Subject: Take-out robot for our large moulding presses

We mould car bumpers and similar parts on large injection presses. We need a three-axis take-out robot that lifts each part from the open mould and lays it down beside the press. We expect to fit 40 a year. Price matters, but reliability matters as much, so think of a middle-priced machine.

Part and gripping tool together weigh 50 kg, with their centre of gravity up to 200 mm ahead of the tool's mounting face. The strokes are 4,500 mm sideways and 2,500 mm down, and the tool face must reach from 400 to 2,200 mm ahead of the fixed platen's face. Sideways and forward we need at least 1.6 m/s, vertically 1.5 m/s. The wrist must turn the part from upright to flat, 90 degrees, in about 1.2 s.

The robot stands on the fixed platen. There are twelve M24 holes in two rows 320 mm apart, at 260, 490 and 555 mm either side of the middle. The line midway between the rows is 265 mm behind the platen's face. The platen can carry 1,800 kg.

Measured from the platen's top, the raised wrist must clear 650 mm, the lowered wrist must reach 1.5 m down, and the roof allows 3.6 m. Overall length is limited to 6.6 m, and the space behind the platen's face to 3 m. Drawn back and without its gripping tool, the robot may stand no more than 500 mm ahead of that face, because the crane changes moulds there.

We supply three-phase 200 V at 3.0 kVA and air at 0.49 MPa. The press speaks Euromap 67. A stop or power failure must drop neither arm nor part, and the arm must also stay up if the air fails. The site provides the fence, and the floor beside the press is free.

# The design

**What the brief turns into**

The hardest case is the carriage 4.5 m out, the tool 2.2 m ahead of the platen and 50 kg on the wrist. I estimate 530 kg moving sideways and 360 kg moving forward, to be confirmed by weighing. Coordinates start at the middle of the riser's foot.

**Reaching over the mould and leaving it free**

1. *The whole kick beam slides.* A fixed beam with a trolley would always stand about 2.2 m over the mould and block the crane. The sliding beam draws the tool face back to 400 mm. Its tail then stands 2,433 + 265 = 2,698 mm behind the platen's face.

2. *The arm is a two-stage telescope.* A single arm lowered by 2,500 would still need its top at the upper guide, 1,860 above the platen. Raised, it would reach 4,360, through the roof limit. The telescope tops out at 3,232. A belt round two sheaves in the middle stage is gripped at the nose and at the arm, so the stage moves 1,250 and the arm 2,500.

3. *The riser is 1,000 high.* The tool bracket hangs 257 below the riser's top, which leaves 743 under it. An 850 riser would leave 593, which is too little.

**Carrying 530 kg at 4.5 m from the riser's middle**

4. *The traverse beam is a 400 x 400 x 8 steel tube* with I = 3.2e8 mm4. With 5.2 kN at 3.9 m from the riser's edge it sags 5,200 x 3,900³ / (3 x 206,000 x 3.2e8) = 1.6 mm. A 300 tube of the same wall would sag 3.8 mm. A diaphragm at x = -4,300 gives a hard point for a floor stanchion. The site must add one, because static sag says nothing about sway after each stop. Its length and footing are still to be worked out from the platen's height above the floor, which the brief doesn't give, so the model doesn't have it.

5. *The riser* has two 250 square posts between 24.5 mm plates, with webs and 24 gussets. Load and beam tip it with about 38 kN m. Over bolt groups 1,045 apart, four bolts each, that is 9 kN per M24. The extended arm adds about 4 kN.

6. *Guides.* The traverse has two size 35 rails, 340 apart, with eight blocks. If all 360 kg of kick beam, telescope and payload hung 2.27 m out, the moment would be 8.0 kN m. That is 24 kN per rail, or 5.9 kN per block, plus 0.7 kN of weight, against a 60 kN rating. The kick has size 30 rails under its 200 x 200 x 6 tube, with four blocks 560 apart lengthwise. On the same assumption the front ones see 8.3 kN each, against 47 kN. The stage runs on size 25 rails at its rear and carries the arm on size 20 rails at its front.

**Three belt axes from one kit**

7. A rack would need its own long machined seat and a mesh to set. An open toothed belt needs two clamps, so all axes use an HTD 8M belt, a 32-tooth pulley (256 mm a turn), a planetary reducer and two 100 mm rollers.

| Axis | Motor, ratio | Speed | Rated / peak force |
|---|---|---|---|
| Traverse | 1.5 kW, 7:1 | 1.83 m/s | 779 / 2,337 N |
| Kick | 1 kW, 7:1 | 1.83 m/s | 519 / 1,557 N |
| Arm | 2 kW, 15:1 | 1.71 m/s | 1,113 / 3,339 N |

Peak force accelerates both horizontal axes at about 4 m/s².

8. *An air balancer relieves the vertical motor.* Arm, half the stage and payload ask about 1.14 kN at the arm, slightly above the motor's rating. An 80 mm cylinder with a 25 mm rod at 0.35 MPa lifts 4,536 mm² x 0.35 = 1.6 kN at the stage, or 0.8 kN at the arm. A 24 l receiver inside the kick beam limits the pressure rise.

9. *The brake holds without air.* 8 N m x 15 / 0.0407 m = 2.9 kN at the stage, against about 2.3 kN of load.

**Tilting the part**

10. The wrist needs only two positions, so two air cylinders and adjustable stops replace a fourth servo. The payload's centre lies 255 mm from the pivot: 50 x 9.81 x 0.255 = 125 N m. Two 80 mm pistons push with 2 x 5,027 x 0.49 = 4.9 kN on a lever of at least 35.5 mm, which gives 175 N m before friction. Pilot check valves hold the wrist without current.

**Runaways**

11. Switches trip 10 mm past the traverse and kick strokes and 5 mm past the stage's. Shock absorbers stand 25 and 15 mm past. A traverse runaway brings about 890 J of moving mass, 89 J of rotor and 2,337 N x 0.05 m = 117 J of thrust, 1,100 J in all, against 1,500 J. The kick brings 740 J against 1,000 J. The stage's blow is still to be worked out against its 500 J.

**Cables, air and signals**

12. One chain runs in a tray behind the beam, a pair lies over the kick beam, and one hangs beside the arm. The control box hangs behind the beam's root, with sockets for mains, pendant, press and guard gate. Overtravel and process signals go to the I/O board. The stop circuit and "mould area free" go through a safety relay. Gripper and vacuum valves are bistable.

**Making 40 a year**

- Riser and both beams: laser-cut plate, sawn tube and bar in S235, welded. This volume doesn't pay for casting patterns. The riser's faces, traverse rail seats and nose flange are ground after welding, and the kick seats are milled.
- Plates of the carriage, nose and wrist: 6061-T6, routed or milled.
- Middle stage: a 6063 extrusion with 12 mm lands under its rails. Lower arm: 150 x 100 x 4 tube.
- Rollers, sheaves and axles: turned. Covers and box: laser-cut sheet, mostly bent.
- Traverse and kick absorber holders and the stage's dog: dowel holes reamed together with their seats, then marked.
- Bought: rails, motors, reducers, belts, cylinders, absorbers, chains and electrics.

**Order of assembly and service**

1. Bolt the beam to the riser with ten M20 screws and two dowels; fit rails and blocks.
2. Fit the lower carriage plate with its drive, then the deck, kick beam and kick drive.
3. Build the telescope on a bench and bolt it to the kick beam's nose.
4. Hang the wrist and set its four stops.
5. Fit the control box and cables; set the origins. Chains and covers have gone on with their axes.

Each drive belt is tensioned at one clamp by a screw, and the telescope's doubling belt at its lower sheave. A hand pump greases the traverse and kick guides. The receiver's dump valve is reached through the kick beam's rear cap.

**Check against the brief**

| Target | Verdict |
|---|---|
| Strokes 4,500 and 2,500; reach 400 to 2,200 | met: axes of 4,500 and 2,500; 665 - 265 = 400, plus 1,800 of kick = 2,200 |
| 1.6 and 1.5 m/s | met: 1.83 and 1.71 at rated motor speed |
| 50 kg, centre 200 ahead of the face | met statically: 125 of 175 N m before friction |
| 90 degrees in 1.2 s | to be tested; 1 s intended |
| Platen holes | met: twelve of 26 mm at 260, 490 and 555, rows 320 apart |
| Mass 1,800 kg | to be weighed; the pieces add up to about 1,630 with this riser, and the specification says the same; part and gripping tool bring it to 1,680 |
| Wrist clear 650, down 1.5 m | met: 743; pivot 1,660 down |
| Height 3.6 m, length 6.6 m | met: 3,232, or 3,247 at the upper stop; 5,914, or about 5,980 with the carriage at the tip, where the chain's loop stands past the beam |
| 3 m behind, 500 ahead when drawn back | met: 2,723 at the rear stop; 400 |
| 3.0 kVA | to be tested; the motors total 4.5 kW, so the controller moves the arm only while traverse and kick stand, and no more than 2.5 kW of motors move at once. At peak force and full speed those take 3,894 N x 1.83 m/s = 7.1 kW, and the arm alone 5.7 kW, so it must also cap the acceleration of all three axes, or the site must confirm that its supply bears such peaks |
| Air at 0.49 MPa | met for force; flow to be tested |
| Euromap 67 | signals wired, but to a round socket that the press's plug doesn't fit, so an adapter cable, not in the model yet, comes with each robot; to be tested |
| Arm and part held | arm met by the brake, with or without air; part held without power while air lasts, which falls short if the compressor stops too. Before release, the gripping tool must be made to clamp the part by springs and need air only to let go; its weight counts toward the 50 kg |
| Middle price | not costed; bought parts must be quoted and made ones priced at 40 a year |
| Reliability | not shown: the lives of guides, belts and chains must be worked out from the yearly cycles, still to be asked of the buyer |

If the doubling belt parts, the arm falls until it lands on the stage's steel stops, and could strike someone. Before release, two belts side by side must replace the one, each able to hold arm and part alone, and a slack one must stop the robot. Still to be worked out are the belts' width, an end fixing that shares the load between them and moves when one goes slack, and a switch there with its lead. For the gripping tool it is the springs' force on each part, and their share of the 50 kg. The model still has the single belt with nothing to sense slack, and it lacks the spring-clamping gripping tool.

If the vertical drive belt parts, the motor's brake no longer holds the arm, and the balancer bears only 1.6 to 2.1 of 2.3 kN. A spring-applied brake on the nose that grips the stage's rear rail must be added, with a sensor on the stage that makes it close as soon as stage and motor no longer move together.

Weak spots still open:
- The absorbers need orifices made for each axis, and the supplier must confirm their ratings. Stock ones must not replace the stage's.
- A traverse runaway with the kick far out may slip the carriage's deck joint, so dowels and squareness must be checked afterwards. Its eight M12 screws and two dowels must first be sized for that blow.
- The belts' open runs rely on the site's fence, whose distance from them must be agreed.

design.py (build123d, millimetres) builds the pieces and their assembly, and ends with product, the parts list, where each made piece names the folder of its shop programs. Its other words: bodies: what moves as one, the first standing still; joins: how the copies of a body hold; joints: a tree, each at 0 in the pose drawn; stops: copies that meet at the end of a range; loops: pins that close a linkage; couples: gears, screws, belts and cables; cables: drawn only; order: each copy with the way it comes from, and how far; show: about six seconds of the product at work; stands: false if it is held, hung or bolted down; mounted: what a wall, door or bench holds; edge: stands at a table's edge; yearly: how many are made in a year; spec: the ratings, loads, sizes and flows of such a product; drives: what moves each axis; tools: tool points with their payload; tolerances: datums, sizes and fits that matter, by piece. Part 1 of 5:

FILE: design.py
"""Take-out robot for large injection presses: traverse, sliding kick beam, 2:1 telescopic arm and air flip.

x runs along the traverse beam toward its root, the arm hangs toward -y, and z = 0 is the riser's underside.
"""

import functools
import itertools
import math
from typing import NamedTuple

from build123d import *


# Strokes, and how far the kick beam stands out
TRAVERSE_STROKE, KICK_STROKE, DESCENT_STROKE = 4500, 1800, 2500
STAGE_STROKE = DESCENT_STROKE / 2
OVERTRAVEL, STAGE_OVERTRAVEL = 25, 15  # free travel past each end of a stroke, up to the shock absorber
TRIP, STAGE_TRIP = 10, 5  # the overtravel switches answer this far past the stroke
KICK_OUT = 1225
PAYLOAD_KG = 50

# Riser; it is built to suit the press, and this one is 1000 high
WELD_STOCK = 0.5  # ground off the faces that set an axis, once their weldment is stress-relieved and straight
RISER_H, RISER_L, RISER_W, RISER_T = 1000, 1200, 400, 25 - WELD_STOCK
PLATEN_FACE = 265  # from the beam's centre line
POST, POST_WALL, POST_R, POST_X = 250, 6, 20, 335
POST_H = RISER_H - 2 * RISER_T
WEB_T, WEB_Y = 5, 80
GUSSET_H, GUSSET_T, GUSSET_CLIP, GUSSET_SNIPE, GUSSET_TIP = 195, 15, 50, 10, 195
POST_GUSSET_X, WEB_GUSSET_X, END_GUSSET_Y, END_GUSSET_W = 400, 120, 70, 100
BOLT_Y, BEAM_BOLT_X = 160, (-555, -490, 0, 490, 555)
PLATEN_BOLT_X, PLATEN_HOLE = (-555, -490, -260, 260, 490, 555), 26  # for the twelve M24 bolts of the press's platen
POST_WINDOW, WEB_WINDOW = 200, (370, 110)  # openings of the top plate inside the riser

# Traverse beam
BEAM, BEAM_WALL, BEAM_R, CAP_T = 400, 8, 12, 3
BEAM_TIP, BEAM_ROOT = -TRAVERSE_STROKE - 354, 650
BEAM_L = BEAM_ROOT - BEAM_TIP - 2 * CAP_T
BEAM_TOP = RISER_H + BEAM
PAD_W, PAD_T = 50, 25  # tapping bars inside the beam
DIAPHRAGM_T, DIAPHRAGM_PLAY, DIAPHRAGM_X = 4, 2, (-750, -1950, -3150, -4300)
TAPPING_PAD, TAPPING_PAD_T, LIFTING_X, LIFTING_Y = 60, 20, (600, -2200), 100  # M20 inside the beam for lifting eyes, on both sides of the centre of mass
SKID_X, SKID_Y = (-685, -635), 135  # four screws close the holes of the shipping skid
SEAT_W, SEAT_T, SEAT_SHOULDER, TRAVERSE_RAIL_Y, TRAVERSE_RAIL_L = 45, 20, (8, 5), 170, 5280  # the rail lies against a shoulder on its inner side
SEAT_L = TRAVERSE_RAIL_L / 2  # two lengths fit the router, and are ground as one on the beam
ZONE_X, ZONE_Y, ZONE_T, ZONE_H, ZONE_SWITCH_X = (-4435, -2350), 110, 8, 28, 150  # a cam that tells the carriage it is clear of the press
TRAVERSE_BLOCK_X = (-205, -45, 115, 275)
TRAY_L, TRAY_W, TRAY_T, TRAY_WALL, TRAY_LIP, TRAY_TOP = 1198, 265, 3, 55, 20, RISER_H + 105
TRAY_X = [-4000 + 1200 * k for k in range(4)]


class Guide(NamedTuple):
    """A profile rail and its block, to ISO 12090."""

    width: float
    height: float
    waist: float
    pitch: float
    screw: int
    sink: float
    stack: float
    gap: float
    block_w: float
    block_l: float
    steel_l: float
    holes_l: float
    holes_w: float
    thread_depth: float


GUIDE_35 = Guide(34, 29, 25, 80, 8, 12, 55, 7.5, 70, 138.2, 105.8, 72, 50, 12)
GUIDE_30 = Guide(28, 26, 20.5, 80, 8, 12, 45, 6, 60, 120.4, 93, 60, 40, 10)
GUIDE_25 = Guide(23, 22, 16.6, 60, 6, 9, 40, 5.5, 48, 104.6, 78.6, 50, 35, 8)
GUIDE_20 = Guide(20, 17.5, 14.6, 60, 5, 8.5, 30, 4.6, 44, 77.5, 50.5, 36, 32, 6)

# Carriage
LOWER_X, LOWER_Y, LOWER_T, LOWER_CLIP = (-310, 520), (-270, 240), 40, 65
UPPER_X, UPPER_Y, UPPER_T = (-297, 285), (-272, 432), 30
LOWER_Z = BEAM_TOP + SEAT_T + GUIDE_35.stack
UPPER_Z = LOWER_Z + LOWER_T
DECK_Z = UPPER_Z + UPPER_T
DECK_SLOT = (118, 162), (315, 412)  # way for the cables
DECK_NOTCH = (260, 310), (-60, 65)  # for the traverse drive's cover
DECK_DOWEL_L, DECK_DOWEL_OUT, DECK_DOWEL_SLOT_T = 40, 15, 17  # the dowels stand this far out of the lower plate; the second one's slot is blind
BLOCK_POCKET_L, BLOCK_POCKET_T, SEAT_PLAY, KEY_HOLE = 140, 2, 0.5, 14  # seats of the kick blocks, and holes for a key
HOUSING_X, HOUSING_Y, HOUSING_R, HOUSING_NOTCH, TAB_W, TAB_L = (-297, -135), (-160, 405), 25, (66, 38, 50), 40, 22
SHEET, LID_T, BRIDGE_T = 2, 3, 3
BRIDGE_X, BRIDGE_Y, BRIDGE_TOP, BRIDGE_FOOT = (-170, 177), (48, 300), RISER_H + 1007, 36
BRIDGE_SLOT = (-80, 80), (120, 175)
LID_Z = BRIDGE_TOP - BRIDGE_T - LID_T
SWITCH_L, SWITCH_W, SWITCH_H, SWITCH_HOLES, SWITCH_SINK, SWITCH_GAP, LONG_SPACER = 40, 22, 18, 26, 4.5, 3, 26


class Absorber(NamedTuple):
    """A hydraulic shock absorber for emergency stops. Its origin is the plunger's tip, which points along Z."""

    name: str
    thread: int
    stroke: int
    length: int  # of the threaded body
    head: int
    nut: tuple  # diameter, height
    joules: int


# End stops, met only in a runaway. The ratings are for one blow, with the orifices ordered for the axis's mass, speed and thrust
HEAVY = Absorber("Heavy", 45, 50, 130, 35, (56, 10), 1500)  # traverse
LARGE = Absorber("Large", 36, 50, 115, 30, (45, 8), 1000)  # kick
SMALL = Absorber("Small", 33, 25, 115, 25, (42, 8), 500)  # stage
ABSORBER_HEAD_L, FINE_PITCH = 15, 1.5
HOLDER_L, HOLDER_W, HOLDER_HOLES, HOLDER_REACH = 60, 84, (40, 60), 107  # the reach is from its middle to the plunger's tip
TRAVERSE_HOLDER, KICK_HOLDER = (70, 43), (48, 24)  # height, and height of the absorber
TRAVERSE_HOLDER_X, TRAVERSE_STOP_Y, KICK_HOLDER_Y = (215, 0), -92, (10, 160)
STOP_L, STOP_W, STOP_H, STOP_HOLES, STOP_SINK, STOP_BACKING = 80, 56, 48, (52, 32), 10, (100, 76, 12)
SWITCH_LIFT = LOWER_Z - BEAM_TOP - STOP_H - SWITCH_GAP - SWITCH_H

# Kick beam
KICK, KICK_WALL, KICK_R = 200, 6, 12
KICK_SEAT_W, KICK_SEAT_T, KICK_SHOULDER = 40, 8, (6, 4)
KICK_RAIL_X, KICK_RAIL_L, KICK_RAIL_START, KICK_BLOCK_Y = 68, 2640, 14, (-195, 365)
KICK_Z = DECK_Z - BLOCK_POCKET_T + GUIDE_30.stack + KICK_SEAT_T + KICK / 2
KICK_TOP = KICK_Z + KICK / 2
KICK_TAIL = 2433 - KICK_OUT
STRIP_W, STRIP_T, STRIP_Y = 176, 2, (-135, KICK_TAIL - 55)
KICK_TOP_WINDOW, KICK_SIDE_WINDOW, KICK_WINDOW_R = (110, 146), (110, 90), 20  # ways for the cables and a hand
BACKING_W, BACKING_T = 22, 5  # tapping strips inside the beam
TANK_D, TANK_Y, TANK_LIFT, TANK_NECK, TANK_FOOT, TANK_FOOT_Y = 160, (-150, 1180), 2, 50, 50, (50, 1000)  # the balancer's receiver lies inside the beam

# Arm, from the tool's face backward
TOOL_FACE = -665 - KICK_OUT
ARM_W, ARM_D, ARM_WALL, ARM_R, ARM_L = 150, 100, 4, 6, 2070
ARM_Y = TOOL_FACE + 21 + ARM_D / 2
ARM_Z = RISER_H + 146
ARM_TOP = ARM_Z + ARM_L
CARRIER_W, CARRIER_T, CARRIER_Z = 148, 10, (ARM_TOP - 490, ARM_TOP - 25)
ARM_ROW_Z = [ARM_TOP - 104 - 122 * k for k in range(4)]
ARM_ROW_X, ARM_BLOCK_Z, ARM_GRIP_Z = (-63, -41, 41, 63), (ARM_TOP - 441, ARM_TOP - 75), ARM_TOP - 290
WINDOW_W, WINDOW_H, WINDOW_R, WINDOW_Y, LOW_WINDOW_Z, LOW_WINDOW_H = 34, 60, 6, -9, ARM_Z + 230, 70
STAGE_W, STAGE_D, STAGE_WALL, STAGE_LAND, STAGE_LAND_X, STAGE_R = 150, 75, 6, 12, 38, 2
STAGE_SHOULDER = 1.5  # the extrusion is this much deeper on each side, and the rails' seats are milled into it
STAGE_Y = ARM_Y + ARM_D / 2 + CARRIER_T + GUIDE_20.stack + STAGE_D / 2
STAGE_Z, STAGE_TOP = RISER_H + 340, RISER_H + 2232
STAGE_RAIL_X, STAGE_RAIL_L = 52, 1790
STAGE_RAIL_Z = STAGE_TOP - 5 - STAGE_RAIL_L / 2
CATCH_L, CATCH_W, CATCH_H, CATCH_HOLES, CATCH_TOP = 76, 20, 37, 26, STAGE_Z + 90  # the carrier plate lands on these if the doubling belt parts
STAGE_LAND_Y = (STAGE_D - STAGE_LAND) / 2
STAGE_SLOT_W, STAGE_SLOT_L, STAGE_SLOT_R = 56, 132, 8
FLAG_L, FLAG_H, FLAG_T, FLAG_HOLES = 58, 30, 10, (-23, -11)  # target of the switch that reports the arm raised
NOSE_X, NOSE_Z, NOSE_T, NOSE_WING = (-195, 300), (RISER_H + 490, RISER_H + 925), 30, (125, RISER_H + 700)
NOSE_FRONT = STAGE_Y + STAGE_D / 2 + GUIDE_25.stack
NOSE_BACK = NOSE_FRONT + NOSE_T
NOSE_BLOCK_Z, NOSE_GRIP_Z = (RISER_H + 555, RISER_H + 860), RISER_H + 710
FLANGE_W, FLANGE_H, FLANGE_T, FLANGE_WINDOW, FLANGE_HOLES = 264, 250, 15 - WELD_STOCK, (188, 172), (236, 90)
KICK_NOSE = NOSE_BACK + FLANGE_T
KICK_L = KICK_TAIL - CAP_T - KICK_NOSE

# Doubling belt of the telescope
SHEAVE_D, SHEAVE_RIM, SHEAVE_W, SHEAVE_FACE, DOUBLING_W = 100, 110, 50, 44, 40
CHEEK_L, CHEEK_W, CHEEK_T, CHEEK_AXLE, CHEEK_PCD, CHEEK_LOCK = 98, 48, 16, 67, 38, (14, 13)
TAKE_UP = 8  # of each slot that tensions a belt
LOCK_SLOT = 9 + TAKE_UP, 9, 4
SHEAVE_Z = STAGE_Z + CHEEK_AXLE + TAKE_UP / 2 + 1, STAGE_TOP - 77
GRIP_L, GRIP_W, GRIP_T, GRIP_HOLES, GRIP_OWN_HOLES, GRIP_GROOVE_L = 136, 76, 12, (24, 60), 108, 46
FOOT_PLATE_T, FOOT_LUG_R, FOOT_LUG_BACK = 20, 28, 22

# Air balancer, its shelf and the stage's stops
BALANCER_X, BALANCER_Y, BALANCER_D, BALANCER_BORE, BALANCER_L, BALANCER_ROD = -145, NOSE_FRONT - 58, 90, 80, 1510, 25
BALANCER_PILOT, BALANCER_HOLES, SILENCER_D, SILENCER_L, JOINT_D, JOINT_L = 40, 48, 46, 97, 48, 80
SHELF_X, SHELF_D, SHELF_T, SHELF_Z, SHELF_CLIP = (NOSE_X[0], -78), 140, 55, NOSE_Z[0], 30
SHELF_TOP = SHELF_Z + SHELF_T
SHELF_HOLE_X, SHELF_HOLE_Z, SHELF_SWITCH_Z = (-184, BALANCER_X, -95), (SHELF_Z + 12, SHELF_TOP - 12), SHELF_Z + 14
DOG_L, DOG_W, DOG_T, DOG_HOLES, DOG_DOWELS, DOG_SINK = 64, 20, 35, 44, 16, 11  # the screws' heads lie sunk in the face that passes the bottom switch
STAGE_ABSORBER_X, STAGE_ABSORBER_Y = -99, (STAGE_Y - STAGE_LAND_Y, STAGE_Y + STAGE_D / 2)  # the rear one leaves a key its way to the lower sheave's lock screws
BALANCER_HOSE, BALANCER_HOSE_HOLE = (-86, RISER_H + 688), 32

# Wrist
FLAT_L, FLAT_W, FLAT_T, FLAT_Y = 460, 144, 25, ARM_Y + 10
FLAT_Z = ARM_Z - FLAT_T
HOSE_HOLE, HOSE_HOLE_D = (128, ARM_Y + 62), 25
FOOT_H, FOOT_WINDOW, FOOT_SCREW_X, FOOT_SCREW_Z = 50, (60, 36), 30, (11, 36)
FOOT_W, FOOT_D, FOOT_LEAD_IN, SHIM_W, SHIM_T = 139, 90, 1, 120, 2  # the plug lies on the front wall; the shim behind it is cut from the gauge that fills the measured tube
PIVOT_Y, PIVOT_Z, PIVOT_D, PIVOT_MID = TOOL_FACE + 55, RISER_H - 160, 25, 30
SIDE_X, SIDE_T, SIDE_Y, SIDE_FOOT = 96, 16, (-26, 54), -32  # y and z from the pivot
TOOL_T, TOOL_W, TOOL_Z, SOLE_W, SOLE_Y = 20, 260, (-77, 39), 226, (-50, 54)
TOOL_BACK = TOOL_FACE + TOOL_T - PIVOT_Y
WRIST_CHEEK_X, WRIST_CHEEK_T, LUG_W, LUG_TOP = 69, 25, 56, -20
CRANK, CRANK_PIN = 37.5, 16  # the pin lies this far behind and under the pivot
FLIP_X, FLIP_BODY, FLIP_BORE, FLIP_ROD, FLIP_EYE = 47.5, 94, 80, 25, (ARM_Y + 6, FLAT_Z - 23)
FLIP_LENGTH = math.dist(FLIP_EYE, (PIVOT_Y + CRANK, PIVOT_Z - CRANK))
FLIP_TILT = math.degrees(math.asin((PIVOT_Y + CRANK - FLIP_EYE[0]) / FLIP_LENGTH))
ANVIL_L, ANVIL_W, ANVIL_HOLES, ANVIL_GAP, ANVIL_LEVER = 42, 20, 26, 12, 31
TOOL_HOLE_X, TOOL_ROWS, SOLE_ROWS, INSERT_L = 100, (-58, 8), (-31, 35), 12  # M8 inserts for the end-of-arm tool, and a dowel hole between each two
TOOL_SOCKET_L, TOOL_SOCKET_W, TOOL_SOCKET_T, TOOL_SOCKET_Z = 90, 30, 20, ARM_Z + 120

# Belt drives, alike on all three axes: X along the belt, Y away from the face that carries it, Z toward the motor. Pulleys
BELT_PITCH, TOOTH_H, TOOTH_ROOT, TOOTH_TIP, BELT_BACK = 8, 3.4, 4.8, 3, 2.2  # HTD 8M; straight flanks
CLAMP_T, CLAMP_CAP_T, CAP_CHANNEL, GROOVE_W, ANCHOR_L, ANCHOR_GAP = 16, 8, (0.5, 2), 5.2, 22, 10
JACK_Z = (CLAMP_T - TOOTH_H) / 2
BELT_TOP = CLAMP_T + BELT_BACK
PULLEY_TEETH, PULLEY_D, PULLEY_RIM, PULLEY_L, OUTPUT_D, OUTPUT_SHOULDER = 32, 80.1, 87, 58, 32, 40
ROLLER_D, ROLLER_L, ROLLER_BORE = 100, 56, 55  # the least that such a belt may be bent backward over
ROLLER_V = BELT_TOP + ROLLER_D / 2 - 0.2  # the belt's tension presses its back onto the rollers
AXLE_D, AXLE_COLLAR, AXLE_FLANGE, AXLE_SEAT, AXLE_SPIGOT, AXLE_THREAD = 30, 36, 60, 25, 18, 27
SHEAVE_AXLE_D, SHEAVE_COLLAR, SHEAVE_BORE, SLEEVE_PLAY = 20, 26, 36, 0.25
ROLLER_BEARING, SHEAVE_BEARING, BEARING_W = (62, 16), (42, 12), 12  # outside diameter and width of a 6206 and a 6004, and width of a 6005
HEAD_FRONT, HEAD_T = 35, 20
HEAD_BACK = HEAD_FRONT + HEAD_T
REDUCER_D, REDUCER_PILOT, REDUCER_PCD, ADAPTER_L, MOTOR_SHAFT, HUB_SCREW = 115, 70, 100, 36, 19, (14.5, 5, -14)
MOTOR_RPM, REDUCER_EFFICIENCY, PEAK_FACTOR = 3000, 0.95, 3
COVER_FRONT = -52
TRAVERSE_HEAD_U, TRAVERSE_HEAD_V, TONGUE_U, TONGUE_V, TONGUE_RELIEF, EAR_U, WINDOW_PLAY = 120, 255, 94, 35, 10, 108, 2
KICK_HEAD_U, KICK_HEAD_V, KICK_POST_T, KICK_POST_V = 151, (34, 190), 20, (48, 170)
KICK_LIP_U, KICK_LIP_V = 112, 6  # a lip of the plate closes the gap over the rollers against fingers
VERTICAL_HEAD_U, VERTICAL_HEAD_V, STANDOFF_D, STANDOFF_BORE = (-115, 145), (33, 235), 25, 10.5
STANDOFF_UV = (-62, 140), (-62, 208), (-10, 208), (128, 50)

# Control box, behind the beam's root
BOX_X, BOX_Y, BOX_Z = (675, 945), (210, 716), (RISER_H + 187, RISER_H + 587)
DOOR_X, DOOR_R, BOX_SIDE_T = (BOX_X[1], 1060), 100, 4
BRACKET_X, BRACKET_Z = (420, 800), (RISER_H + 150, RISER_H + 385)
BOX_MID = sum(BOX_Y) / 2, sum(BOX_Z) / 2
HINGE_Z, HINGE_L, HINGE_W, HINGE_T, HINGE_HOLES, HINGE_BARREL, HINGE_PIN = 135, 50, 44, 6, (32, 28), 11, 6
STRAP_T, LOCK_TURNS = 3, 14  # a screw through a strap keeps the door shut, so that it takes a tool to open
PANEL_Y, PANEL_Z, PANEL_T, PANEL_GAP = (225, 682), (RISER_H + 245, RISER_H + 578), 4, 10
PANEL_FACE = BOX_X[0] + SHEET + PANEL_GAP + PANEL_T
FAN, FAN_T, FAN_HOLES, FAN_XZ, FAN_WASHER_T = 120, 25, 105, (835, RISER_H + 480), 0.8
BOARD_L, BOARD_W, BOARD_T, BOARD_HOLES, BOARD_LIFT = 140, 100, 2, (130, 90), 10
BOARD_TERMINALS = {"supply": (-53, -43), "field": (-19, -43), "pressure": (13, -43), "valves": (39, -43), "press": (31, 43), "controller": (-28, 42)}
ENTRY_L, ENTRY_W, ENTRY_T, ENTRY_YZ, ENTRY_WINDOW = 200, 36, 14, (400, RISER_H + 218), (160, 22)
SOCKET_XY = [(890, y) for y in (660, 590, 520, 450)]  # mains, pendant, press and guard gate
SOCKET_FLANGE, SOCKET_D, SOCKET_HOLES = 57.2, 50.8, 44.45  # MIL-DTL-5015 box receptacle, shell 32

# Screws to ISO 4762: pitch, head, key, clearance hole, counterbore
THREADS = {3: (0.5, 5.5, 2.5, 3.4, 6.5), 4: (0.7, 7, 3, 4.5, 8), 5: (0.8, 8.5, 4, 5.5, 10), 6: (1, 10, 5, 6.6, 11), 8: (1.25, 13, 6, 9, 15),
           10: (1.5, 16, 8, 11, 18), 12: (1.75, 18, 10, 13.5, 20), 16: (2, 24, 14, 17.5, 26), 20: (2.5, 30, 17, 22, 33)}
LEAD_IN, BORE_PRESS, JOURNAL_PRESS, RUNNING_FIT = 0.5, 0.02, 0.012, 0.04  # bearing seats N7 and k6
SLIP_FIT = 0.012  # g6 under an inner ring that stands still
DOWEL_PRESS = 0.012  # upper limit of the hardened dowels' m6, ISO 8734
DOWEL_FLOAT = 1  # of two dowels far apart, the second has this much room each way in a slot that points at the first
AXLE_JOURNAL, AXLE_PILOT = AXLE_D - SLIP_FIT, AXLE_SEAT - RUNNING_FIT / 2
SHEAVE_JOURNAL, SHEAVE_STUB = SHEAVE_AXLE_D - SLIP_FIT, SHEAVE_AXLE_D + BORE_PRESS
PIVOT_JOURNAL, PIVOT_END, PIVOT_RING_BORE = PIVOT_D + JOURNAL_PRESS, PIVOT_D - RUNNING_FIT, PIVOT_D + 0.3  # bearings 6005
X, Y, Z = Vector(1, 0, 0), Vector(0, 1, 0), Vector(0, 0, 1)
STANDING = Align.CENTER, Align.CENTER, Align.MIN


def frame(origin, x_dir=X, z_dir=Z):
    return Location(Plane(Vector(origin), x_dir=x_dir, z_dir=z_dir))


def way(place, direction=Z):
    """Where a direction of the placed piece points."""
    return (place * Pos(direction)).position - place.position


def facing(out, points, on=(Location(),)):
    """Places at the points of each piece in on, with z along out."""
    across = Y if abs(out.X) > 0.5 else X
    return [place * frame(point, across, out) for place in on for point in points]


def grid(xs, ys, zs):
    return list(itertools.product(*[v if isinstance(v, (list, tuple)) else [v] for v in (xs, ys, zs)]))


def pair(distance, middle=0):
    return middle - distance / 2, middle + distance / 2


def square(side, z=0):
    return grid(pair(side), pair(side), z)


class Drive(NamedTuple):
    """An open belt with its clamps, and the servo, reducer, pulley and two rollers that run along it."""

    name: str
    at: Location
    carrier: str  # body of the motor
    track: str  # body of the belt
    pulley: tuple
    roller_u: int
    belt_w: int
    clamps: tuple
    clamp: tuple  # length, width, screw, pitch of the screws along and across
    tensioned: tuple
    ratio: int
    reducer_l: int
    motor: tuple  # flange, length, bolt circle, pilot, rotor
    plugs: int  # angle at which the motor's plugs stand
    watts: int
    seated: tuple = ()  # clamps that the belt draws against their screws, which so stand at the ends of the slots

    @property
    def pulley_at(self):
        return self.at * Pos(*self.pulley)

    @property
    def reducer_at(self):
        return self.pulley_at * Pos(0, 0, HEAD_BACK)

    @property
    def motor_at(self):
        return self.reducer_at * Pos(0, 0, self.reducer_l) * Rot(0, 0, self.plugs)

    @property
    def rollers_at(self):
        return [self.at * Pos(u, ROLLER_V) for u in (-self.roller_u, self.roller_u)]

    @property
    def clamps_at(self):
        """X points away from the belt."""
        return [self.at * frame((u, 0, 0), X * math.copysign(1, u), Y) for u in self.clamps]

    @property
    def clamp_screws_at(self):
        return [place * Pos(TAKE_UP / 2 * (k in self.seated), 0, 0) for k, place in enumerate(self.clamps_at)]

    @property
    def caps_at(self):
        return [place * Pos(0, 0, CLAMP_T) for place in self.clamps_at]

    @property
    def anchors_at(self):
        return [self.clamps_at[k] * Pos(self.clamp[0] / 2 + ANCHOR_GAP + ANCHOR_L / 2, 0, 0) for k in self.tensioned]


WIDE_CLAMP, NARROW_CLAMP = (96, 88, 8, 64, 68), (64, 78, 6, 36, 2 * STAGE_LAND_Y)
TRAVERSE = Drive("Traverse", frame((390, 0, BEAM_TOP), -X, Y), "carriage", "frame", (0, 184), 62, 50, (-211, 4813), WIDE_CLAMP, (1,), 7, 95, (130, 136, 145, 110, 76), 90, 1500)
KICKER = Drive("Kick", frame((-KICK / 2, 246, KICK_Z + 37), Y, Z), "carriage", "kick beam", (0, 128), 78, 40, (-1470, 874), WIDE_CLAMP, (1,), 7, 95, (130, 112, 145, 110, 76), -90, 1000)
VERTICAL = Drive("Vertical", frame((STAGE_W / 2, STAGE_Y, RISER_H + 780), Z, Y), "kick beam", "middle stage", (70, 170), 62, 50, (-312, 1412), NARROW_CLAMP, (0,), 15, 150, (100, 202, 115, 95, 51), 180, 2000, seated=(1,))
DRIVES = TRAVERSE, KICKER, VERTICAL
STANDOFF_L = NOSE_FRONT - STAGE_Y - HEAD_BACK
KICK_POST_H = KICKER.at.position.Z + HEAD_FRONT - DECK_Z


class Chain(NamedTuple):
    """A cable chain. It leaves its root along X, turns toward Y through 180 degrees, and runs back to its tip."""

    name: str
    at: Location
    root: str
    tip: str
    span: float  # between the pins of its two runs
    bends: int  # hinges in the loop
    run: int  # links between the root and the loop
    links: int
    width: float
    height: float
    lanes: tuple  # chains side by side
    screws_from: tuple  # side of the screws' heads at root and tip

    @property
    def pitch(self):
        return self.span * math.tan(math.pi / 2 / self.bends)

    def headings(self, travel=0):
        run = self.run - travel / 2 / self.pitch
        return [min(max(k - run + 1, 0), self.bends) * 180 / self.bends for k in range(self.links)]

    def angles(self, travel=0):
        """The bend at each pin, from the root to the tip."""
        return [b - a for a, b in itertools.pairwise([0, *self.headings(travel), 180])]

    def pins(self):
        """A place at each link's first pin, and one at the tip."""
        places = [self.at * Pos(-self.pitch, 0, 0)]
        for angle in self.angles():
            places.append(places[-1] * Pos(self.pitch, 0, 0) * Rot(0, 0, angle))
        return places[1:]

    def abreast(self, places):
        return [place * Pos(0, 0, lane) for place in places for lane in self.lanes]

    def body(self, k):
        return self.root if k < 0 else self.tip if k == self.links else f"{self.name.lower()} link {k + 1}"


LINK_WALL, LINK_COVER, LINK_GAP, LINK_PLAY, LINK_PIN = 9, 3, 14, 0.25, 14
END_L, END_HOLES, END_FOOT = 60, (34, 52), 1
TRAVERSE_CHAIN = Chain("Traverse", frame((-217, 402, TRAY_TOP + 26 + 328), -X, -Y), "carriage", "frame", 328, 6, 26, 32, 100, 50, (0,), (1, 1))
KICK_CHAIN = Chain("Kick", frame((0, 293, BRIDGE_TOP + 26), Y, -X), "carriage", "kick beam", BRIDGE_TOP - KICK_TOP - STRIP_T, 5, 6, 21, 84, 50, (-45, 45), (-1, 1))
ARM_CHAIN = Chain("Arm", frame((191, NOSE_BACK + 19 - 237, RISER_H + 1921), -Z, X), "lower arm", "kick beam", 237, 5, 17, 22, 112, 36, (0,), (1, -1))
CHAINS = TRAVERSE_CHAIN, KICK_CHAIN, ARM_CHAIN
HANGER_T = UPPER_Z - TRAVERSE_CHAIN.at.position.Z - TRAVERSE_CHAIN.height / 2 - END_FOOT
CHAIN_ARM_T, CHAIN_ARM_R, CHAIN_ARM_Z, CHAIN_ARM_LEG, CHAIN_ARM_FOOT = 5, 8, (RISER_H + 1941, RISER_H + 2045), 50, 54
CHAIN_ARM_L = ARM_CHAIN.at.position.X + ARM_CHAIN.width / 2 - ARM_W / 2
CHAIN_ARM_Y = ARM_CHAIN.at.position.Y - ARM_CHAIN.height / 2 - END_FOOT - CHAIN_ARM_T
ARM_INLET = ARM_CHAIN.at.position.Y + 2, RISER_H + 2028

# What the control box holds: y and z on the panel, width, height, depth
DEVICES = {
    "Traverse amplifier": (268, RISER_H + 480, 70, 160, 180), "Kick amplifier": (348, RISER_H + 480, 70, 160, 180), "Vertical amplifier": (436, RISER_H + 480, 85, 160, 190),
    "Motion controller": (516, RISER_H + 480, 50, 160, 130), "Power supply": (582, RISER_H + 480, 60, 160, 120), "Braking resistor": (642, RISER_H + 480, 40, 160, 55),
    "Breaker": (628, RISER_H + 315, 54, 90, 75), "Mains filter": (566, RISER_H + 315, 56, 90, 90), "Contactor": (508, RISER_H + 315, 45, 90, 85), "Safety relay": (403, RISER_H + 315, 45, 90, 110)}
SECOND_CONTACTOR_Y, DEVICE_EAR = 455, 14

# Where the pieces lie
RISER_TOP_AT = Pos(0, 0, RISER_H - RISER_T)
POSTS_AT = [Pos(x, 0, RISER_T) for x in (-POST_X, POST_X)]
WEBS_AT = [frame((0, side * (WEB_Y - WEB_T), RISER_H / 2), X, Y * side) for side in (-1, 1)]


def gussets_at(roots):
    return [frame(Vector(x, y, z), out, out.cross(up)) * Pos(0, 0, -GUSSET_T / 2) for z, up in ((RISER_T, Z), (RISER_H - RISER_T, -Z)) for x, y, out in roots]


POST_GUSSETS_AT = gussets_at([(x, side * POST / 2, Y * side) for side in (-1, 1) for x in (-POST_GUSSET_X, POST_GUSSET_X)])
WEB_GUSSETS_AT = gussets_at([(x, side * WEB_Y, Y * side) for side in (-1, 1) for x in (-WEB_GUSSET_X, WEB_GUSSET_X)])
END_GUSSETS_AT = gussets_at([(side * (POST_X + POST / 2), y, X * side) for side in (-1, 1) for y in (-END_GUSSET_Y, END_GUSSET_Y)])
BEAM_AT = Pos(BEAM_TIP + CAP_T, 0, RISER_H + BEAM / 2)
BEAM_CAPS_AT = [frame((x, 0, RISER_H + BEAM / 2), Y, X) for x in (BEAM_TIP, BEAM_ROOT - CAP_T)]
DIAPHRAGMS_AT = [frame((x, 0, RISER_H + (BEAM - DIAPHRAGM_PLAY) / 2), Y, X) for x in DIAPHRAGM_X]
PADS_AT = [frame((0, side * BOLT_Y, RISER_H + BEAM_WALL), X * side) for side in (-1, 1)]
TAPPING_PADS_AT = facing(-Z, grid(LIFTING_X, pair(2 * LIFTING_Y), BEAM_TOP - BEAM_WALL))
ZONE_CAM_AT = Pos(sum(ZONE_X) / 2, ZONE_Y, BEAM_TOP)
TRAVERSE_RAILS_AT = [frame((BEAM_TIP + CAP_T + TRAVERSE_RAIL_L / 2, side * TRAVERSE_RAIL_Y, BEAM_TOP + SEAT_T), -X * side) for side in (-1, 1)]  # Y points to the beam's middle
SEATS_AT = [place * Pos(x, 0, -SEAT_T) for place in TRAVERSE_RAILS_AT for x in pair(SEAT_L)]
TRAVERSE_BLOCKS_AT = [Pos(x, y, BEAM_TOP + SEAT_T) for y in (-TRAVERSE_RAIL_Y, TRAVERSE_RAIL_Y) for x in TRAVERSE_BLOCK_X]
TRAYS_AT = [Pos(x, BEAM / 2, TRAY_TOP - TRAY_T) for x in TRAY_X]
REGULATOR_AT, REGULATOR_HOLES = frame((310, BEAM / 2, RISER_H + 290), -X, Y), grid(pair(84), -15, 4)

LOWER_AT, UPPER_AT = Pos(0, 0, LOWER_Z), Pos(0, 0, UPPER_Z)
HEADS_AT = [drive.at * Pos(0, 0, HEAD_FRONT) for drive in DRIVES]
TRAVERSE_COVER_AT, VERTICAL_COVER_AT = [drive.at * Pos(0, 0, COVER_FRONT) for drive in (TRAVERSE, VERTICAL)]
KICK_POSTS_AT = [KICKER.at * frame((u - KICK_POST_T / 2, 0, HEAD_FRONT - KICK_POST_H), Y, X) for u in pair(2 * KICK_HEAD_U - KICK_POST_T)]
HOUSING_AT = frame((HOUSING_X[0], sum(HOUSING_Y) / 2, DECK_Z), Y, X)
LID_AT = Pos(0, 0, LID_Z)
BRIDGE_AT = frame((0, sum(BRIDGE_Y) / 2, BRIDGE_TOP), X, -Z)
HANGER_AT = Pos(TRAVERSE_CHAIN.at.position.X + END_L / 2 + 10, TRAVERSE_CHAIN.at.position.Y, UPPER_Z - HANGER_T)
MANIFOLD_AT, JUNCTION_AT = Pos(-195, -70, DECK_Z), Pos(-185, 52, DECK_Z)
PUMP_AT = frame((BRIDGE_X[1], 190, RISER_H + 785), Y, X)
TRAVERSE_HOLDERS_AT = [frame((x, TRAVERSE_STOP_Y, LOWER_Z), X * side, -Z) for x, side in zip(TRAVERSE_HOLDER_X, (1, -1))]  # X points to the stop block
KICK_HOLDERS_AT = [frame((0, y, DECK_Z), Y * side) for y, side in zip(KICK_HOLDER_Y, (-1, 1))]
HEAVY_AT, LARGE_AT = facing(X, [(HOLDER_REACH, 0, TRAVERSE_HOLDER[1])], TRAVERSE_HOLDERS_AT), facing(X, [(HOLDER_REACH, 0, KICK_HOLDER[1])], KICK_HOLDERS_AT)
HEAVY_NUTS_AT, LARGE_NUTS_AT = [[place * Pos(0, 0, HOLDER_L / 2 - HOLDER_REACH) for place in places] for places in (HEAVY_AT, LARGE_AT)]
STOP_REACH = HOLDER_REACH + OVERTRAVEL + STOP_L / 2  # between the middles of a holder and its stop block, at the stroke's end
TRAVERSE_STOPS_AT = [Pos(x, TRAVERSE_STOP_Y, BEAM_TOP) for x in (TRAVERSE_HOLDER_X[0] + STOP_REACH, TRAVERSE_HOLDER_X[1] - TRAVERSE_STROKE - STOP_REACH)]
KICK_STOPS_AT = [frame((0, y, KICK_Z - KICK / 2), Y, -Z) for y in (KICK_HOLDER_Y[0] - KICK_OUT - STOP_REACH, KICK_HOLDER_Y[1] + KICK_STROKE - KICK_OUT + STOP_REACH)]
SWITCH_REACH = HOLDER_REACH + OVERTRAVEL - TRIP  # a switch senses the stop block's edge on its way to the plunger
TRAVERSE_SWITCHES_AT = [place * Pos(SWITCH_REACH, 0, SWITCH_LIFT) for place in TRAVERSE_HOLDERS_AT]
SWITCH_SPACERS_AT = facing(Z, grid(pair(SWITCH_HOLES), 0, -SWITCH_LIFT), TRAVERSE_SWITCHES_AT)
KICK_SWITCHES_AT = [frame(((STOP_W + SWITCH_W) / 2 + SWITCH_GAP, y + side * SWITCH_REACH, DECK_Z), Y) for y, side in zip(KICK_HOLDER_Y, (-1, 1))]
ZONE_SWITCH_AT = frame((ZONE_SWITCH_X, ZONE_Y, LOWER_Z - LONG_SPACER), X, -Z)

KICK_AT = Pos(0, KICK_NOSE, KICK_Z)
KICK_CAP_AT = frame((0, KICK_TAIL - CAP_T, KICK_Z), X, Y)
FLANGE_AT = frame((0, KICK_NOSE, KICK_Z), X, -Y)
KICK_SEATS_AT = [frame((side * KICK_RAIL_X, KICK_NOSE + KICK_RAIL_START + KICK_RAIL_L / 2, KICK_Z - KICK / 2), -Y * side, -Z) for side in (-1, 1)]  # Y points to the beam's middle
KICK_RAILS_AT = [place * Pos(0, 0, KICK_SEAT_T) for place in KICK_SEATS_AT]
KICK_BLOCKS_AT = [frame((x, y, DECK_Z - BLOCK_POCKET_T + GUIDE_30.stack), Y, -Z) for x in (-KICK_RAIL_X, KICK_RAIL_X) for y in KICK_BLOCK_Y]
STRIP_AT = Pos(0, 0, KICK_TOP)
KICK_INLET_Y, KICK_OUTLET_Y, KICK_HAND_Y = STRIP_Y[0] - 95, KICK_NOSE + 170, KICK_NOSE + 75
CLAMP_BACKINGS_AT = [place * Pos(0, 0, -KICK_WALL - BACKING_T) for place in (*[clamp * Pos(x, 0) for clamp in KICKER.clamps_at for x in pair(WIDE_CLAMP[3])], *KICKER.anchors_at)]
STOP_BACKINGS_AT = [place * Pos(0, 0, -wall - STOP_BACKING[2]) for places, wall in ((TRAVERSE_STOPS_AT, BEAM_WALL), (KICK_STOPS_AT, KICK_WALL)) for place in places]
TANK_AT = frame((0, TANK_Y[0], KICK_Z + TANK_LIFT), X, Y)
NOSE_AT = frame((0, NOSE_BACK, NOSE_Z[0]), X, -Y)
NOSE_BLOCKS_AT = [frame((x, STAGE_Y + STAGE_D / 2, z), Z, Y) for x in (-STAGE_RAIL_X, STAGE_RAIL_X) for z in NOSE_BLOCK_Z]
SHELF_AT, BALANCER_AT = Pos(BALANCER_X, BALANCER_Y, SHELF_Z), Pos(BALANCER_X, BALANCER_Y, SHELF_TOP)
FLAG_FACE, SHELF_FRONT = -ARM_W / 2 - FLAG_T, NOSE_FRONT - SHELF_D
RAISED_SWITCH_AT, TOP_SWITCH_AT = [frame((FLAG_FACE - SWITCH_GAP - SWITCH_L / 2, SHELF_FRONT, SHELF_SWITCH_Z + z), X, -Y) for z in (0, FLAG_H / 2 + 2 * STAGE_TRIP)]
BOTTOM_SWITCH_AT = Pos(-STAGE_W / 2 - DOG_T - SWITCH_GAP - SWITCH_L / 2, SHELF_FRONT + SWITCH_W, SHELF_TOP + LONG_SPACER)
LONG_SPACERS_AT = facing(Z, grid(pair(SWITCH_HOLES), 0, -LONG_SPACER), [ZONE_SWITCH_AT, BOTTOM_SWITCH_AT])
STANDOFFS_AT = [VERTICAL.at * Pos(u, v, HEAD_BACK) for u, v in STANDOFF_UV]
SMALL_AT = [Pos(STAGE_ABSORBER_X, STAGE_ABSORBER_Y[0], SHELF_TOP + SMALL.stroke), Pos(STAGE_ABSORBER_X, STAGE_ABSORBER_Y[1], SHELF_Z - STAGE_OVERTRAVEL)]  # in the shelf, and in the foot plate
SMALL_NUTS_AT = [Pos(place.position.X, place.position.Y, z) for place, z in zip(SMALL_AT, (SHELF_Z - SMALL.nut[1], STAGE_Z))]

STAGE_AT = Pos(0, STAGE_Y, STAGE_Z)
REAR_RAILS_AT = [frame((x, STAGE_Y + STAGE_D / 2, STAGE_RAIL_Z), Z, Y) for x in (-STAGE_RAIL_X, STAGE_RAIL_X)]
FRONT_RAILS_AT = [frame((x, STAGE_Y - STAGE_D / 2, STAGE_RAIL_Z), Z, -Y) for x in (-STAGE_RAIL_X, STAGE_RAIL_X)]
SHEAVES_AT = [frame((0, STAGE_Y, z), Z * end, X) for z, end in zip(SHEAVE_Z, (-1, 1))]  # X points to the stage's nearer end
CHEEK_X = STAGE_W / 2 - STAGE_WALL - CHEEK_T
CHEEKS_AT = [place * Pos(0, 0, z) for place in SHEAVES_AT for z in (-CHEEK_X - CHEEK_T, CHEEK_X)]
SLEEVES_AT = [place * Pos(0, 0, SHEAVE_BEARING[1] - SHEAVE_W / 2) for place in SHEAVES_AT]
DOUBLING_AT = frame((0, STAGE_Y, SHEAVE_Z[0]), Z, X)
GRIP_LAND = SHEAVE_D / 2 + TOOTH_H
GRIPS_AT = [frame((0, STAGE_Y + side * (GRIP_LAND - GRIP_T), z), Z, Y * side) for side, z in ((1, NOSE_GRIP_Z), (-1, ARM_GRIP_Z))]
NOSE_PAD_AT, ARM_PAD_AT = [place * Pos(0, 0, GRIP_T) for place in GRIPS_AT]
NOSE_PAD_T = NOSE_FRONT - STAGE_Y - GRIP_LAND
ARM_PAD_T = STAGE_D / 2 + GUIDE_20.stack - GRIP_LAND
FOOT_PLATE_AT, JOINT_AT = Pos(0, STAGE_Y, STAGE_Z - FOOT_PLATE_T), Pos(BALANCER_X, BALANCER_Y, STAGE_Z)
DOG_AT = frame((-STAGE_W / 2, STAGE_Y - STAGE_LAND_Y, SMALL_AT[0].position.Z + STAGE_OVERTRAVEL + STAGE_STROKE + DOG_L / 2), Z, -X)
CATCHES_AT = [frame((x, STAGE_Y - STAGE_D / 2, CATCH_TOP - CATCH_L / 2), Z, -Y) for x in (-STAGE_RAIL_X, STAGE_RAIL_X)]

ARM_AT = Pos(0, ARM_Y, ARM_Z)
CARRIER_AT = frame((0, ARM_Y + ARM_D / 2, sum(CARRIER_Z) / 2), Z, Y)
ARM_BLOCKS_AT = [frame((x, STAGE_Y - STAGE_D / 2, z), Z, -Y) for x in (-STAGE_RAIL_X, STAGE_RAIL_X) for z in ARM_BLOCK_Z]
CHAIN_ARM_AT = frame((ARM_W / 2, CHAIN_ARM_Y, CHAIN_ARM_Z[0]), -X, Y)

FLAG_AT = frame((-ARM_W / 2, SHELF_FRONT - SWITCH_GAP - FLAG_L / 2, SHELF_SWITCH_Z), Y, -X)
TOOL_SOCKET_AT = frame((ARM_W / 2, ARM_CHAIN.at.position.Y, TOOL_SOCKET_Z), Z, X)
SHIM_AT = frame((0, ARM_Y + ARM_D / 2 - ARM_WALL, ARM_Z + FOOT_H / 2), X, -Y)
FLAT_AT = Pos(0, FLAT_Y, FLAT_Z)
COUPLER_AT = Pos(175, ARM_Y + 68, ARM_Z)
PIVOT_AT = frame((0, PIVOT_Y, PIVOT_Z), Y, X)  # X to the rear, Y up, Z along the pivot
SIDES_AT = [PIVOT_AT * Pos(0, 0, z) for z in (-SIDE_X - SIDE_T, SIDE_X)]
WRIST_CHEEK_OUT = WRIST_CHEEK_X + WRIST_CHEEK_T
WRIST_CHEEKS_AT = [PIVOT_AT * Pos(0, 0, z) for z in (-WRIST_CHEEK_OUT, WRIST_CHEEK_X)]
PIVOT_BEARINGS_AT = [PIVOT_AT * Pos(0, 0, z) for z in (-WRIST_CHEEK_OUT, WRIST_CHEEK_OUT - BEARING_W)]
PIVOT_RINGS_AT = [PIVOT_AT * Pos(0, 0, z) for z in (-SIDE_X, WRIST_CHEEK_OUT)]
LUG_AT, CRANK_AT = PIVOT_AT * Pos(0, 0, -LUG_W / 2), PIVOT_AT * Pos(CRANK, -CRANK)
TOOL_AT = frame((0, TOOL_FACE + TOOL_T, PIVOT_Z), X, -Y)
SOLE_AT = frame((0, PIVOT_Y, PIVOT_Z + TOOL_Z[0]), -X, -Z)
INSERTS_AT = [place for plate, rows in ((TOOL_AT, TOOL_ROWS), (SOLE_AT, SOLE_ROWS)) for place in facing(Z, grid(pair(2 * TOOL_HOLE_X), rows, TOOL_T - 0.5 - INSERT_L), [plate])]
CLEVISES_AT = [Pos(x, *FLIP_EYE) for x in (-FLIP_X, FLIP_X)]
FLIPS_AT = [place * Rot(FLIP_TILT, 0, 0) for place in CLEVISES_AT]
ANVIL_REACH = -TOOL_BACK - ANVIL_GAP - ANVIL_W / 2
ANVILS_AT = [PIVOT_AT * frame((u, v, side * (SIDE_X + SIDE_T)), out, Z * side) for u, v, out in ((-ANVIL_REACH, ANVIL_LEVER, -X), (ANVIL_LEVER, -ANVIL_REACH, -Y)) for side in (-1, 1)]  # X points to the tool plate

BRACKET_AT = frame((0, BOX_Y[0], 0), X, -Y) * Pos(sum(BRACKET_X) / 2, sum(BRACKET_Z) / 2)
BOX_AT = frame((BOX_X[0], *BOX_MID), Y, X)
BOX_INSIDE = BOX_Y[0] + BOX_SIDE_T, BOX_Y[1] - BOX_SIDE_T
BOX_SIDES_AT, DOOR_SIDES_AT = [[frame((x, y, BOX_MID[1]), X, -Y) for y in (BOX_INSIDE[0], BOX_Y[1])] for x in BOX_X]
DOOR_AT = frame((DOOR_X[1], *BOX_MID), -Y, -X)
HINGES_AT = [frame((BOX_X[1], BOX_Y[0], z), X, -Y) for z in pair(2 * HINGE_Z, BOX_MID[1])]
STRAP_AT = frame((BOX_X[1], BOX_Y[1], BOX_MID[1]), X, Y)
PANEL_AT = frame((PANEL_FACE - PANEL_T, sum(PANEL_Y) / 2, sum(PANEL_Z) / 2), Y, X)
PANEL_SPACERS_AT = facing(X, grid(BOX_X[0] + SHEET, (PANEL_Y[0] + 12, PANEL_Y[1] - 12), (PANEL_Z[0] + 10, PANEL_Z[1] - 10)))
DEVICES_AT = {name: [frame((PANEL_FACE, y, size[1]), Y, X) for y in (size[0], SECOND_CONTACTOR_Y)[: 1 + (name == "Contactor")]] for name, size in DEVICES.items()}
EARTHS_AT = [*[frame((PANEL_FACE, PANEL_Y[1] - 18, RISER_H + z), Y, X) for z in (325, 305, 285)], frame((765, BOX_INSIDE[1], RISER_H + 305), -X, -Y), frame((560, BEAM / 2, RISER_H + 110), X, Y),
             *[frame((BOX_X[1] + 75 * side, BOX_INSIDE[0], RISER_H + 300), -X * side, Y) for side in (-1, 1)]]  # panel, box, beam, and both sides of the hinges
EARTH_LUG_W, EARTH_LUG_T, EARTH_LUG_L, EARTH_BARREL, LOCK_WASHER_T = 8, 1.6, 14, 4.2, 0.5
EARTH_LUGS_AT = [place * Pos(0, 0, LOCK_WASHER_T) for place in EARTHS_AT]
BOARD_AT = frame((PANEL_FACE + BOARD_LIFT, 305, RISER_H + 315), Y, X)
BOARD_POSTS_AT = facing(Z, grid(pair(BOARD_HOLES[0]), pair(BOARD_HOLES[1]), -BOARD_LIFT), [BOARD_AT])
FAN_AT = frame((FAN_XZ[0], BOX_INSIDE[1], FAN_XZ[1]), X, -Y)
FAN_WASHERS_AT = facing(Z, square(FAN_HOLES, FAN_T), [FAN_AT])
ENTRY_AT = frame((BOX_X[0], *ENTRY_YZ), -Y, -X)
SOCKETS_AT = [frame((x, y, BOX_Z[0]), X, -Z) for x, y in SOCKET_XY]

ROLLERS_AT = [place for drive in DRIVES for place in drive.rollers_at]
ROLLER_BEARINGS_AT, SHEAVE_BEARINGS_AT = [facing(Z, grid(0, 0, (-width / 2, width / 2 - bearing[1])), places)
                                          for places, width, bearing in ((ROLLERS_AT, ROLLER_L, ROLLER_BEARING), (SHEAVES_AT, SHEAVE_W, SHEAVE_BEARING))]
ROLLER_SLEEVES_AT = [place * Pos(0, 0, ROLLER_BEARING[1] - ROLLER_L / 2) for place in ROLLERS_AT]
WASHERS_AT = [*facing(Z, [(0, 0, HEAD_BACK)], ROLLERS_AT), *facing(-Z, [(0, 0, -PULLEY_L / 2)], [drive.pulley_at for drive in DRIVES])]
WASHER_D, WASHER_T = 35, 5
BEAM_WASHER, BEAM_WASHERS_AT = (21, 44, 8), facing(-Z, grid(BEAM_BOLT_X, pair(2 * BOLT_Y), RISER_H - RISER_T))
RISER_DOWELS_AT = [place * Pos(300, 0, -24) for place in PADS_AT]
DECK_DOWELS_AT = [Pos(x, y, UPPER_Z + DECK_DOWEL_OUT - DECK_DOWEL_L) for x, y in ((-180, -240), (180, 20))]
NOSE_DOWELS_AT = [FLANGE_AT * Pos(x, y, 0) for x, y in zip(pair(FLANGE_HOLES[0]), pair(FLANGE_HOLES[1]))]
STOP_DOWELS_AT = [*facing(Z, grid(0, pair(STOP_HOLES[1]), -14), TRAVERSE_STOPS_AT + KICK_STOPS_AT), *facing(Z, grid(0, pair(HOLDER_HOLES[1]), -15), TRAVERSE_HOLDERS_AT + KICK_HOLDERS_AT)]
SHELF_DOWEL_AT = frame((BALANCER_X, NOSE_FRONT - 15, SHELF_HOLE_Z[0]), X, Y)
DOG_DOWELS_AT = facing(Z, grid(pair(DOG_DOWELS), 0, -12), [DOG_AT])
CARRIER_DOWELS_AT = facing(-Y, grid(0, ARM_Y + ARM_D / 2 + CARRIER_T, (CARRIER_Z[0] + 20, CARRIER_Z[1] - 20)))


class Screws(NamedTuple):
    """One set of like screws or nuts. A place is the middle of the face that bears on the work."""

    piece: str
    d: int
    length: int
    body: str
    places: list
    names: list


STANDARDS = {"Screw": "ISO4762", "Countersunk screw": "ISO10642", "Set screw": "ISO4026"}
NUT_SIZES = {4: (7, 3.2, 5), 5: (8, 4.7, 6.2), 6: (10, 5.2, 7)}  # ISO 10511: across the flats, height of the hexagon and of the collar
SCREW_SETS, NUT_SETS = [], []


def numbered(sets, piece, d, length, body, places):
    before = sum(len(other.places) for other in sets if other.piece == piece)
    sets.append(Screws(piece, d, length, body, places, [f"{piece}-{before + k + 1}" for k in range(len(places))]))
    return sets[-1]


def screws(d, length, body, places, kind="Screw"):
    """Screws in tapped holes are set with medium-strength threadlocker, but for the earth screws and the door's lock."""
    return numbered(SCREW_SETS, f"{kind} M{d}x{length}", d, length, body, places)


def nuts(s, grip):
    """Self-locking nuts, for screws that pass through sheet too thin to tap."""
    return numbered(NUT_SETS, f"Nylon nut M{s.d}", s.d, NUT_SIZES[s.d][2], s.body, facing(-Z, [(0, 0, -grip)], s.places))


def rail_holes(guide, length):
    count = int((length - 20) // guide.pitch) + 1
    return [((k - (count - 1) / 2) * guide.pitch, 0, guide.height - guide.sink) for k in range(count)]


def block_holes(guide, grip=0):
    return grid(pair(guide.holes_l), pair(guide.holes_w), guide.stack + grip)


def switch_screws(body, places, length=20):
    return screws(4, length, body, facing(Z, grid(pair(SWITCH_HOLES), 0, SWITCH_H - SWITCH_SINK), places))


def stop_screws(body, places, holes=STOP_HOLES, height=STOP_H, length=55):
    return screws(10, length, body, facing(Z, grid(*map(pair, holes), height - STOP_SINK), places))


def end_holes(chain, end, side):
    return grid([x * end for x in END_HOLES], side * (chain.height / 2 + END_FOOT), pair(chain.width - LINK_WALL))


def chain_screws(chain, *lengths):
    ends = zip(lengths, (chain.root, chain.tip), (chain.at, chain.pins()[-1]), (-1, 1), chain.screws_from)
    return [screws(5, length, body, facing(Y * side, end_holes(chain, end, side), chain.abreast([place]))) for length, body, place, end, side in ends]


class DriveScrews(NamedTuple):
    reducer: Screws
    motor: Screws
    hub: Screws
    axles: Screws
    pulley: Screws
    clamps: Screws
    anchors: Screws
    jacks: Screws


def drive_screws(drive):
    _, _, d, along, across = drive.clamp
    return DriveScrews(
        screws(8, 25, drive.carrier, facing(-Z, square(REDUCER_PCD / math.sqrt(2), 9 - HEAD_T), [drive.reducer_at])),
        screws(8, 25, drive.carrier, facing(Z, square(drive.motor[2] / math.sqrt(2), 12), [drive.motor_at])),
        screws(5, 16, f"{drive.name.lower()} rotor", facing(Y, [HUB_SCREW], [drive.reducer_at * Pos(0, 0, drive.reducer_l)])),
        screws(12, 30, drive.carrier, facing(Z, [(0, 0, HEAD_BACK + WASHER_T)], drive.rollers_at)),
        screws(12, 30, f"{drive.name.lower()} pulley", facing(-Z, [(0, 0, -PULLEY_L / 2 - WASHER_T)], [drive.pulley_at])),
        screws(d, 35, drive.track, facing(Z, grid(pair(along), pair(across), CLAMP_T + CLAMP_CAP_T), drive.clamp_screws_at)),
        screws(d, 30 if drive is KICKER else 25, drive.track, facing(Z, grid(0, pair(across), CLAMP_T), drive.anchors_at)),
        screws(6, 45, drive.track, facing(X, [(ANCHOR_L / 2, 0, JACK_Z)], drive.anchors_at)))


BEAM_BOLTS = screws(20, 65, "frame", facing(Z, [(0, 0, BEAM_WASHER[2])], BEAM_WASHERS_AT))
SKID_SCREWS = screws(12, 16, "frame", facing(-Z, grid(SKID_X, pair(2 * SKID_Y), RISER_H)))
TRAVERSE_RAIL_SCREWS = screws(8, 25, "frame", facing(Z, rail_holes(GUIDE_35, TRAVERSE_RAIL_L), TRAVERSE_RAILS_AT))
TRAY_SCREWS = screws(6, 12, "frame", facing(Y, grid((-500, 0, 500), TRAY_T, 38), TRAYS_AT))
REGULATOR_SCREWS = screws(6, 12, "frame", facing(Z, REGULATOR_HOLES, [REGULATOR_AT]))
TRAVERSE_STOP_SCREWS = stop_screws("frame", TRAVERSE_STOPS_AT)
TRAVERSE_BLOCK_SCREWS = screws(8, 40, "carriage", facing(Z, block_holes(GUIDE_35, LOWER_T - 10), TRAVERSE_BLOCKS_AT))
TRAVERSE_HOLDER_SCREWS = stop_screws("carriage", TRAVERSE_HOLDERS_AT, HOLDER_HOLES, TRAVERSE_HOLDER[0], 80)
KICK_HOLDER_SCREWS = stop_screws("carriage", KICK_HOLDERS_AT, HOLDER_HOLES, KICK_HOLDER[0])
ZONE_SWITCH_SCREWS = switch_screws("carriage", [ZONE_SWITCH_AT], 50)
TRAVERSE_SWITCH_SCREWS, KICK_SWITCH_SCREWS = switch_screws("carriage", TRAVERSE_SWITCHES_AT, 25), switch_screws("carriage", KICK_SWITCHES_AT)
TRAVERSE_HEAD_SCREWS = screws(8, 45, "carriage", facing(-Y, grid(pair(2 * EAR_U), LOWER_Z - BEAM_TOP + 9, HEAD_T / 2), HEADS_AT[:1]))
TRAVERSE_COVER_SCREWS = [screws(4, 10, "carriage", facing(X * side, grid(side * (TRAVERSE_HEAD_U + SHEET), (165, 235), HEAD_T / 2), HEADS_AT[:1])) for side in (-1, 1)]
DECK_SCREWS = screws(12, 50, "carriage", facing(Z, grid(pair(510), (-240, -115), DECK_Z) + [(-255, 40, DECK_Z), (255, 100, DECK_Z)] + grid(pair(220), 218, DECK_Z)))
KICK_BLOCK_SCREWS = screws(8, 25, "carriage", facing(Z, block_holes(GUIDE_30, 16), KICK_BLOCKS_AT))
KICK_POST_SCREWS = screws(8, 35, "carriage", facing(-Y, grid(KICK_POST_V, 9 - UPPER_T, KICK_POST_T / 2), KICK_POSTS_AT))
KICK_HEAD_SCREWS = screws(8, 35, "carriage", facing(Y, grid(KICK_POST_V, KICK_POST_H + HEAD_T, KICK_POST_T / 2), KICK_POSTS_AT))
TAB_X = HOUSING_X[0] + HOUSING_NOTCH[0] + 8 + TAB_W / 2
HOUSING_SCREWS = screws(6, 12, "carriage", facing(Z, grid(TAB_X, (HOUSING_Y[0] - 12, HOUSING_Y[1] + 12), DECK_Z + SHEET)))
BRIDGE_TOP_SCREWS = screws(5, 16, "carriage", facing(Z, grid(-150, (70, 140, 205), BRIDGE_TOP)))
BRIDGE_FOOT_SCREWS = screws(8, 16, "carriage", facing(Z, grid(BRIDGE_X[1] + 20, pair(190, sum(BRIDGE_Y) / 2), DECK_Z + BRIDGE_T)))
HANGER_SCREWS = screws(8, 35, "carriage", facing(-Z, grid(0, (-24, 14), 9), [HANGER_AT]))
MANIFOLD_SCREWS = screws(5, 16, "carriage", facing(Z, grid(0, pair(150), 8), [MANIFOLD_AT]))
JUNCTION_SCREWS = screws(5, 16, "carriage", facing(Z, grid(pair(76), 0, 8), [JUNCTION_AT]))
PUMP_SCREWS = screws(6, 20, "carriage", facing(Z, grid(pair(84), -40, 8), [PUMP_AT]))
KICK_RAIL_SCREWS = screws(8, 30, "kick beam", facing(Z, rail_holes(GUIDE_30, KICK_RAIL_L), KICK_RAILS_AT))
KICK_STOP_SCREWS = stop_screws("kick beam", KICK_STOPS_AT)
TANK_SCREWS = screws(8, 20, "kick beam", facing(X, grid(KICK / 2, TANK_FOOT_Y, pair(TANK_FOOT / 2, KICK_Z + TANK_LIFT))))
STRIP_SCREWS = screws(5, 8, "kick beam", facing(Z, grid(pair(130), STRIP_Y[1] - 14, KICK_TOP + STRIP_T)))
FLANGE_SCREWS = screws(10, 40, "kick beam", facing(-Z, grid(pair(FLANGE_HOLES[0]), (-FLANGE_HOLES[1], 0, FLANGE_HOLES[1]), 0), [FLANGE_AT]))
NOSE_BLOCK_SCREWS = screws(6, 30, "kick beam", facing(Z, block_holes(GUIDE_25, NOSE_T - 7), NOSE_BLOCKS_AT))
GRIP_POINTS = (-GRIP_HOLES[0], 0, GRIP_HOLES[0]), pair(GRIP_HOLES[1])
NOSE_GRIP_SCREWS = screws(6, 60, "kick beam", facing(Z, grid(*GRIP_POINTS, NOSE_PAD_T + NOSE_T - 7), [NOSE_PAD_AT]))
NOSE_PAD_SCREWS = screws(6, 25, "kick beam", facing(Z, grid(pair(GRIP_OWN_HOLES), pair(GRIP_HOLES[1]), 25 - GRIP_T), [NOSE_PAD_AT]))
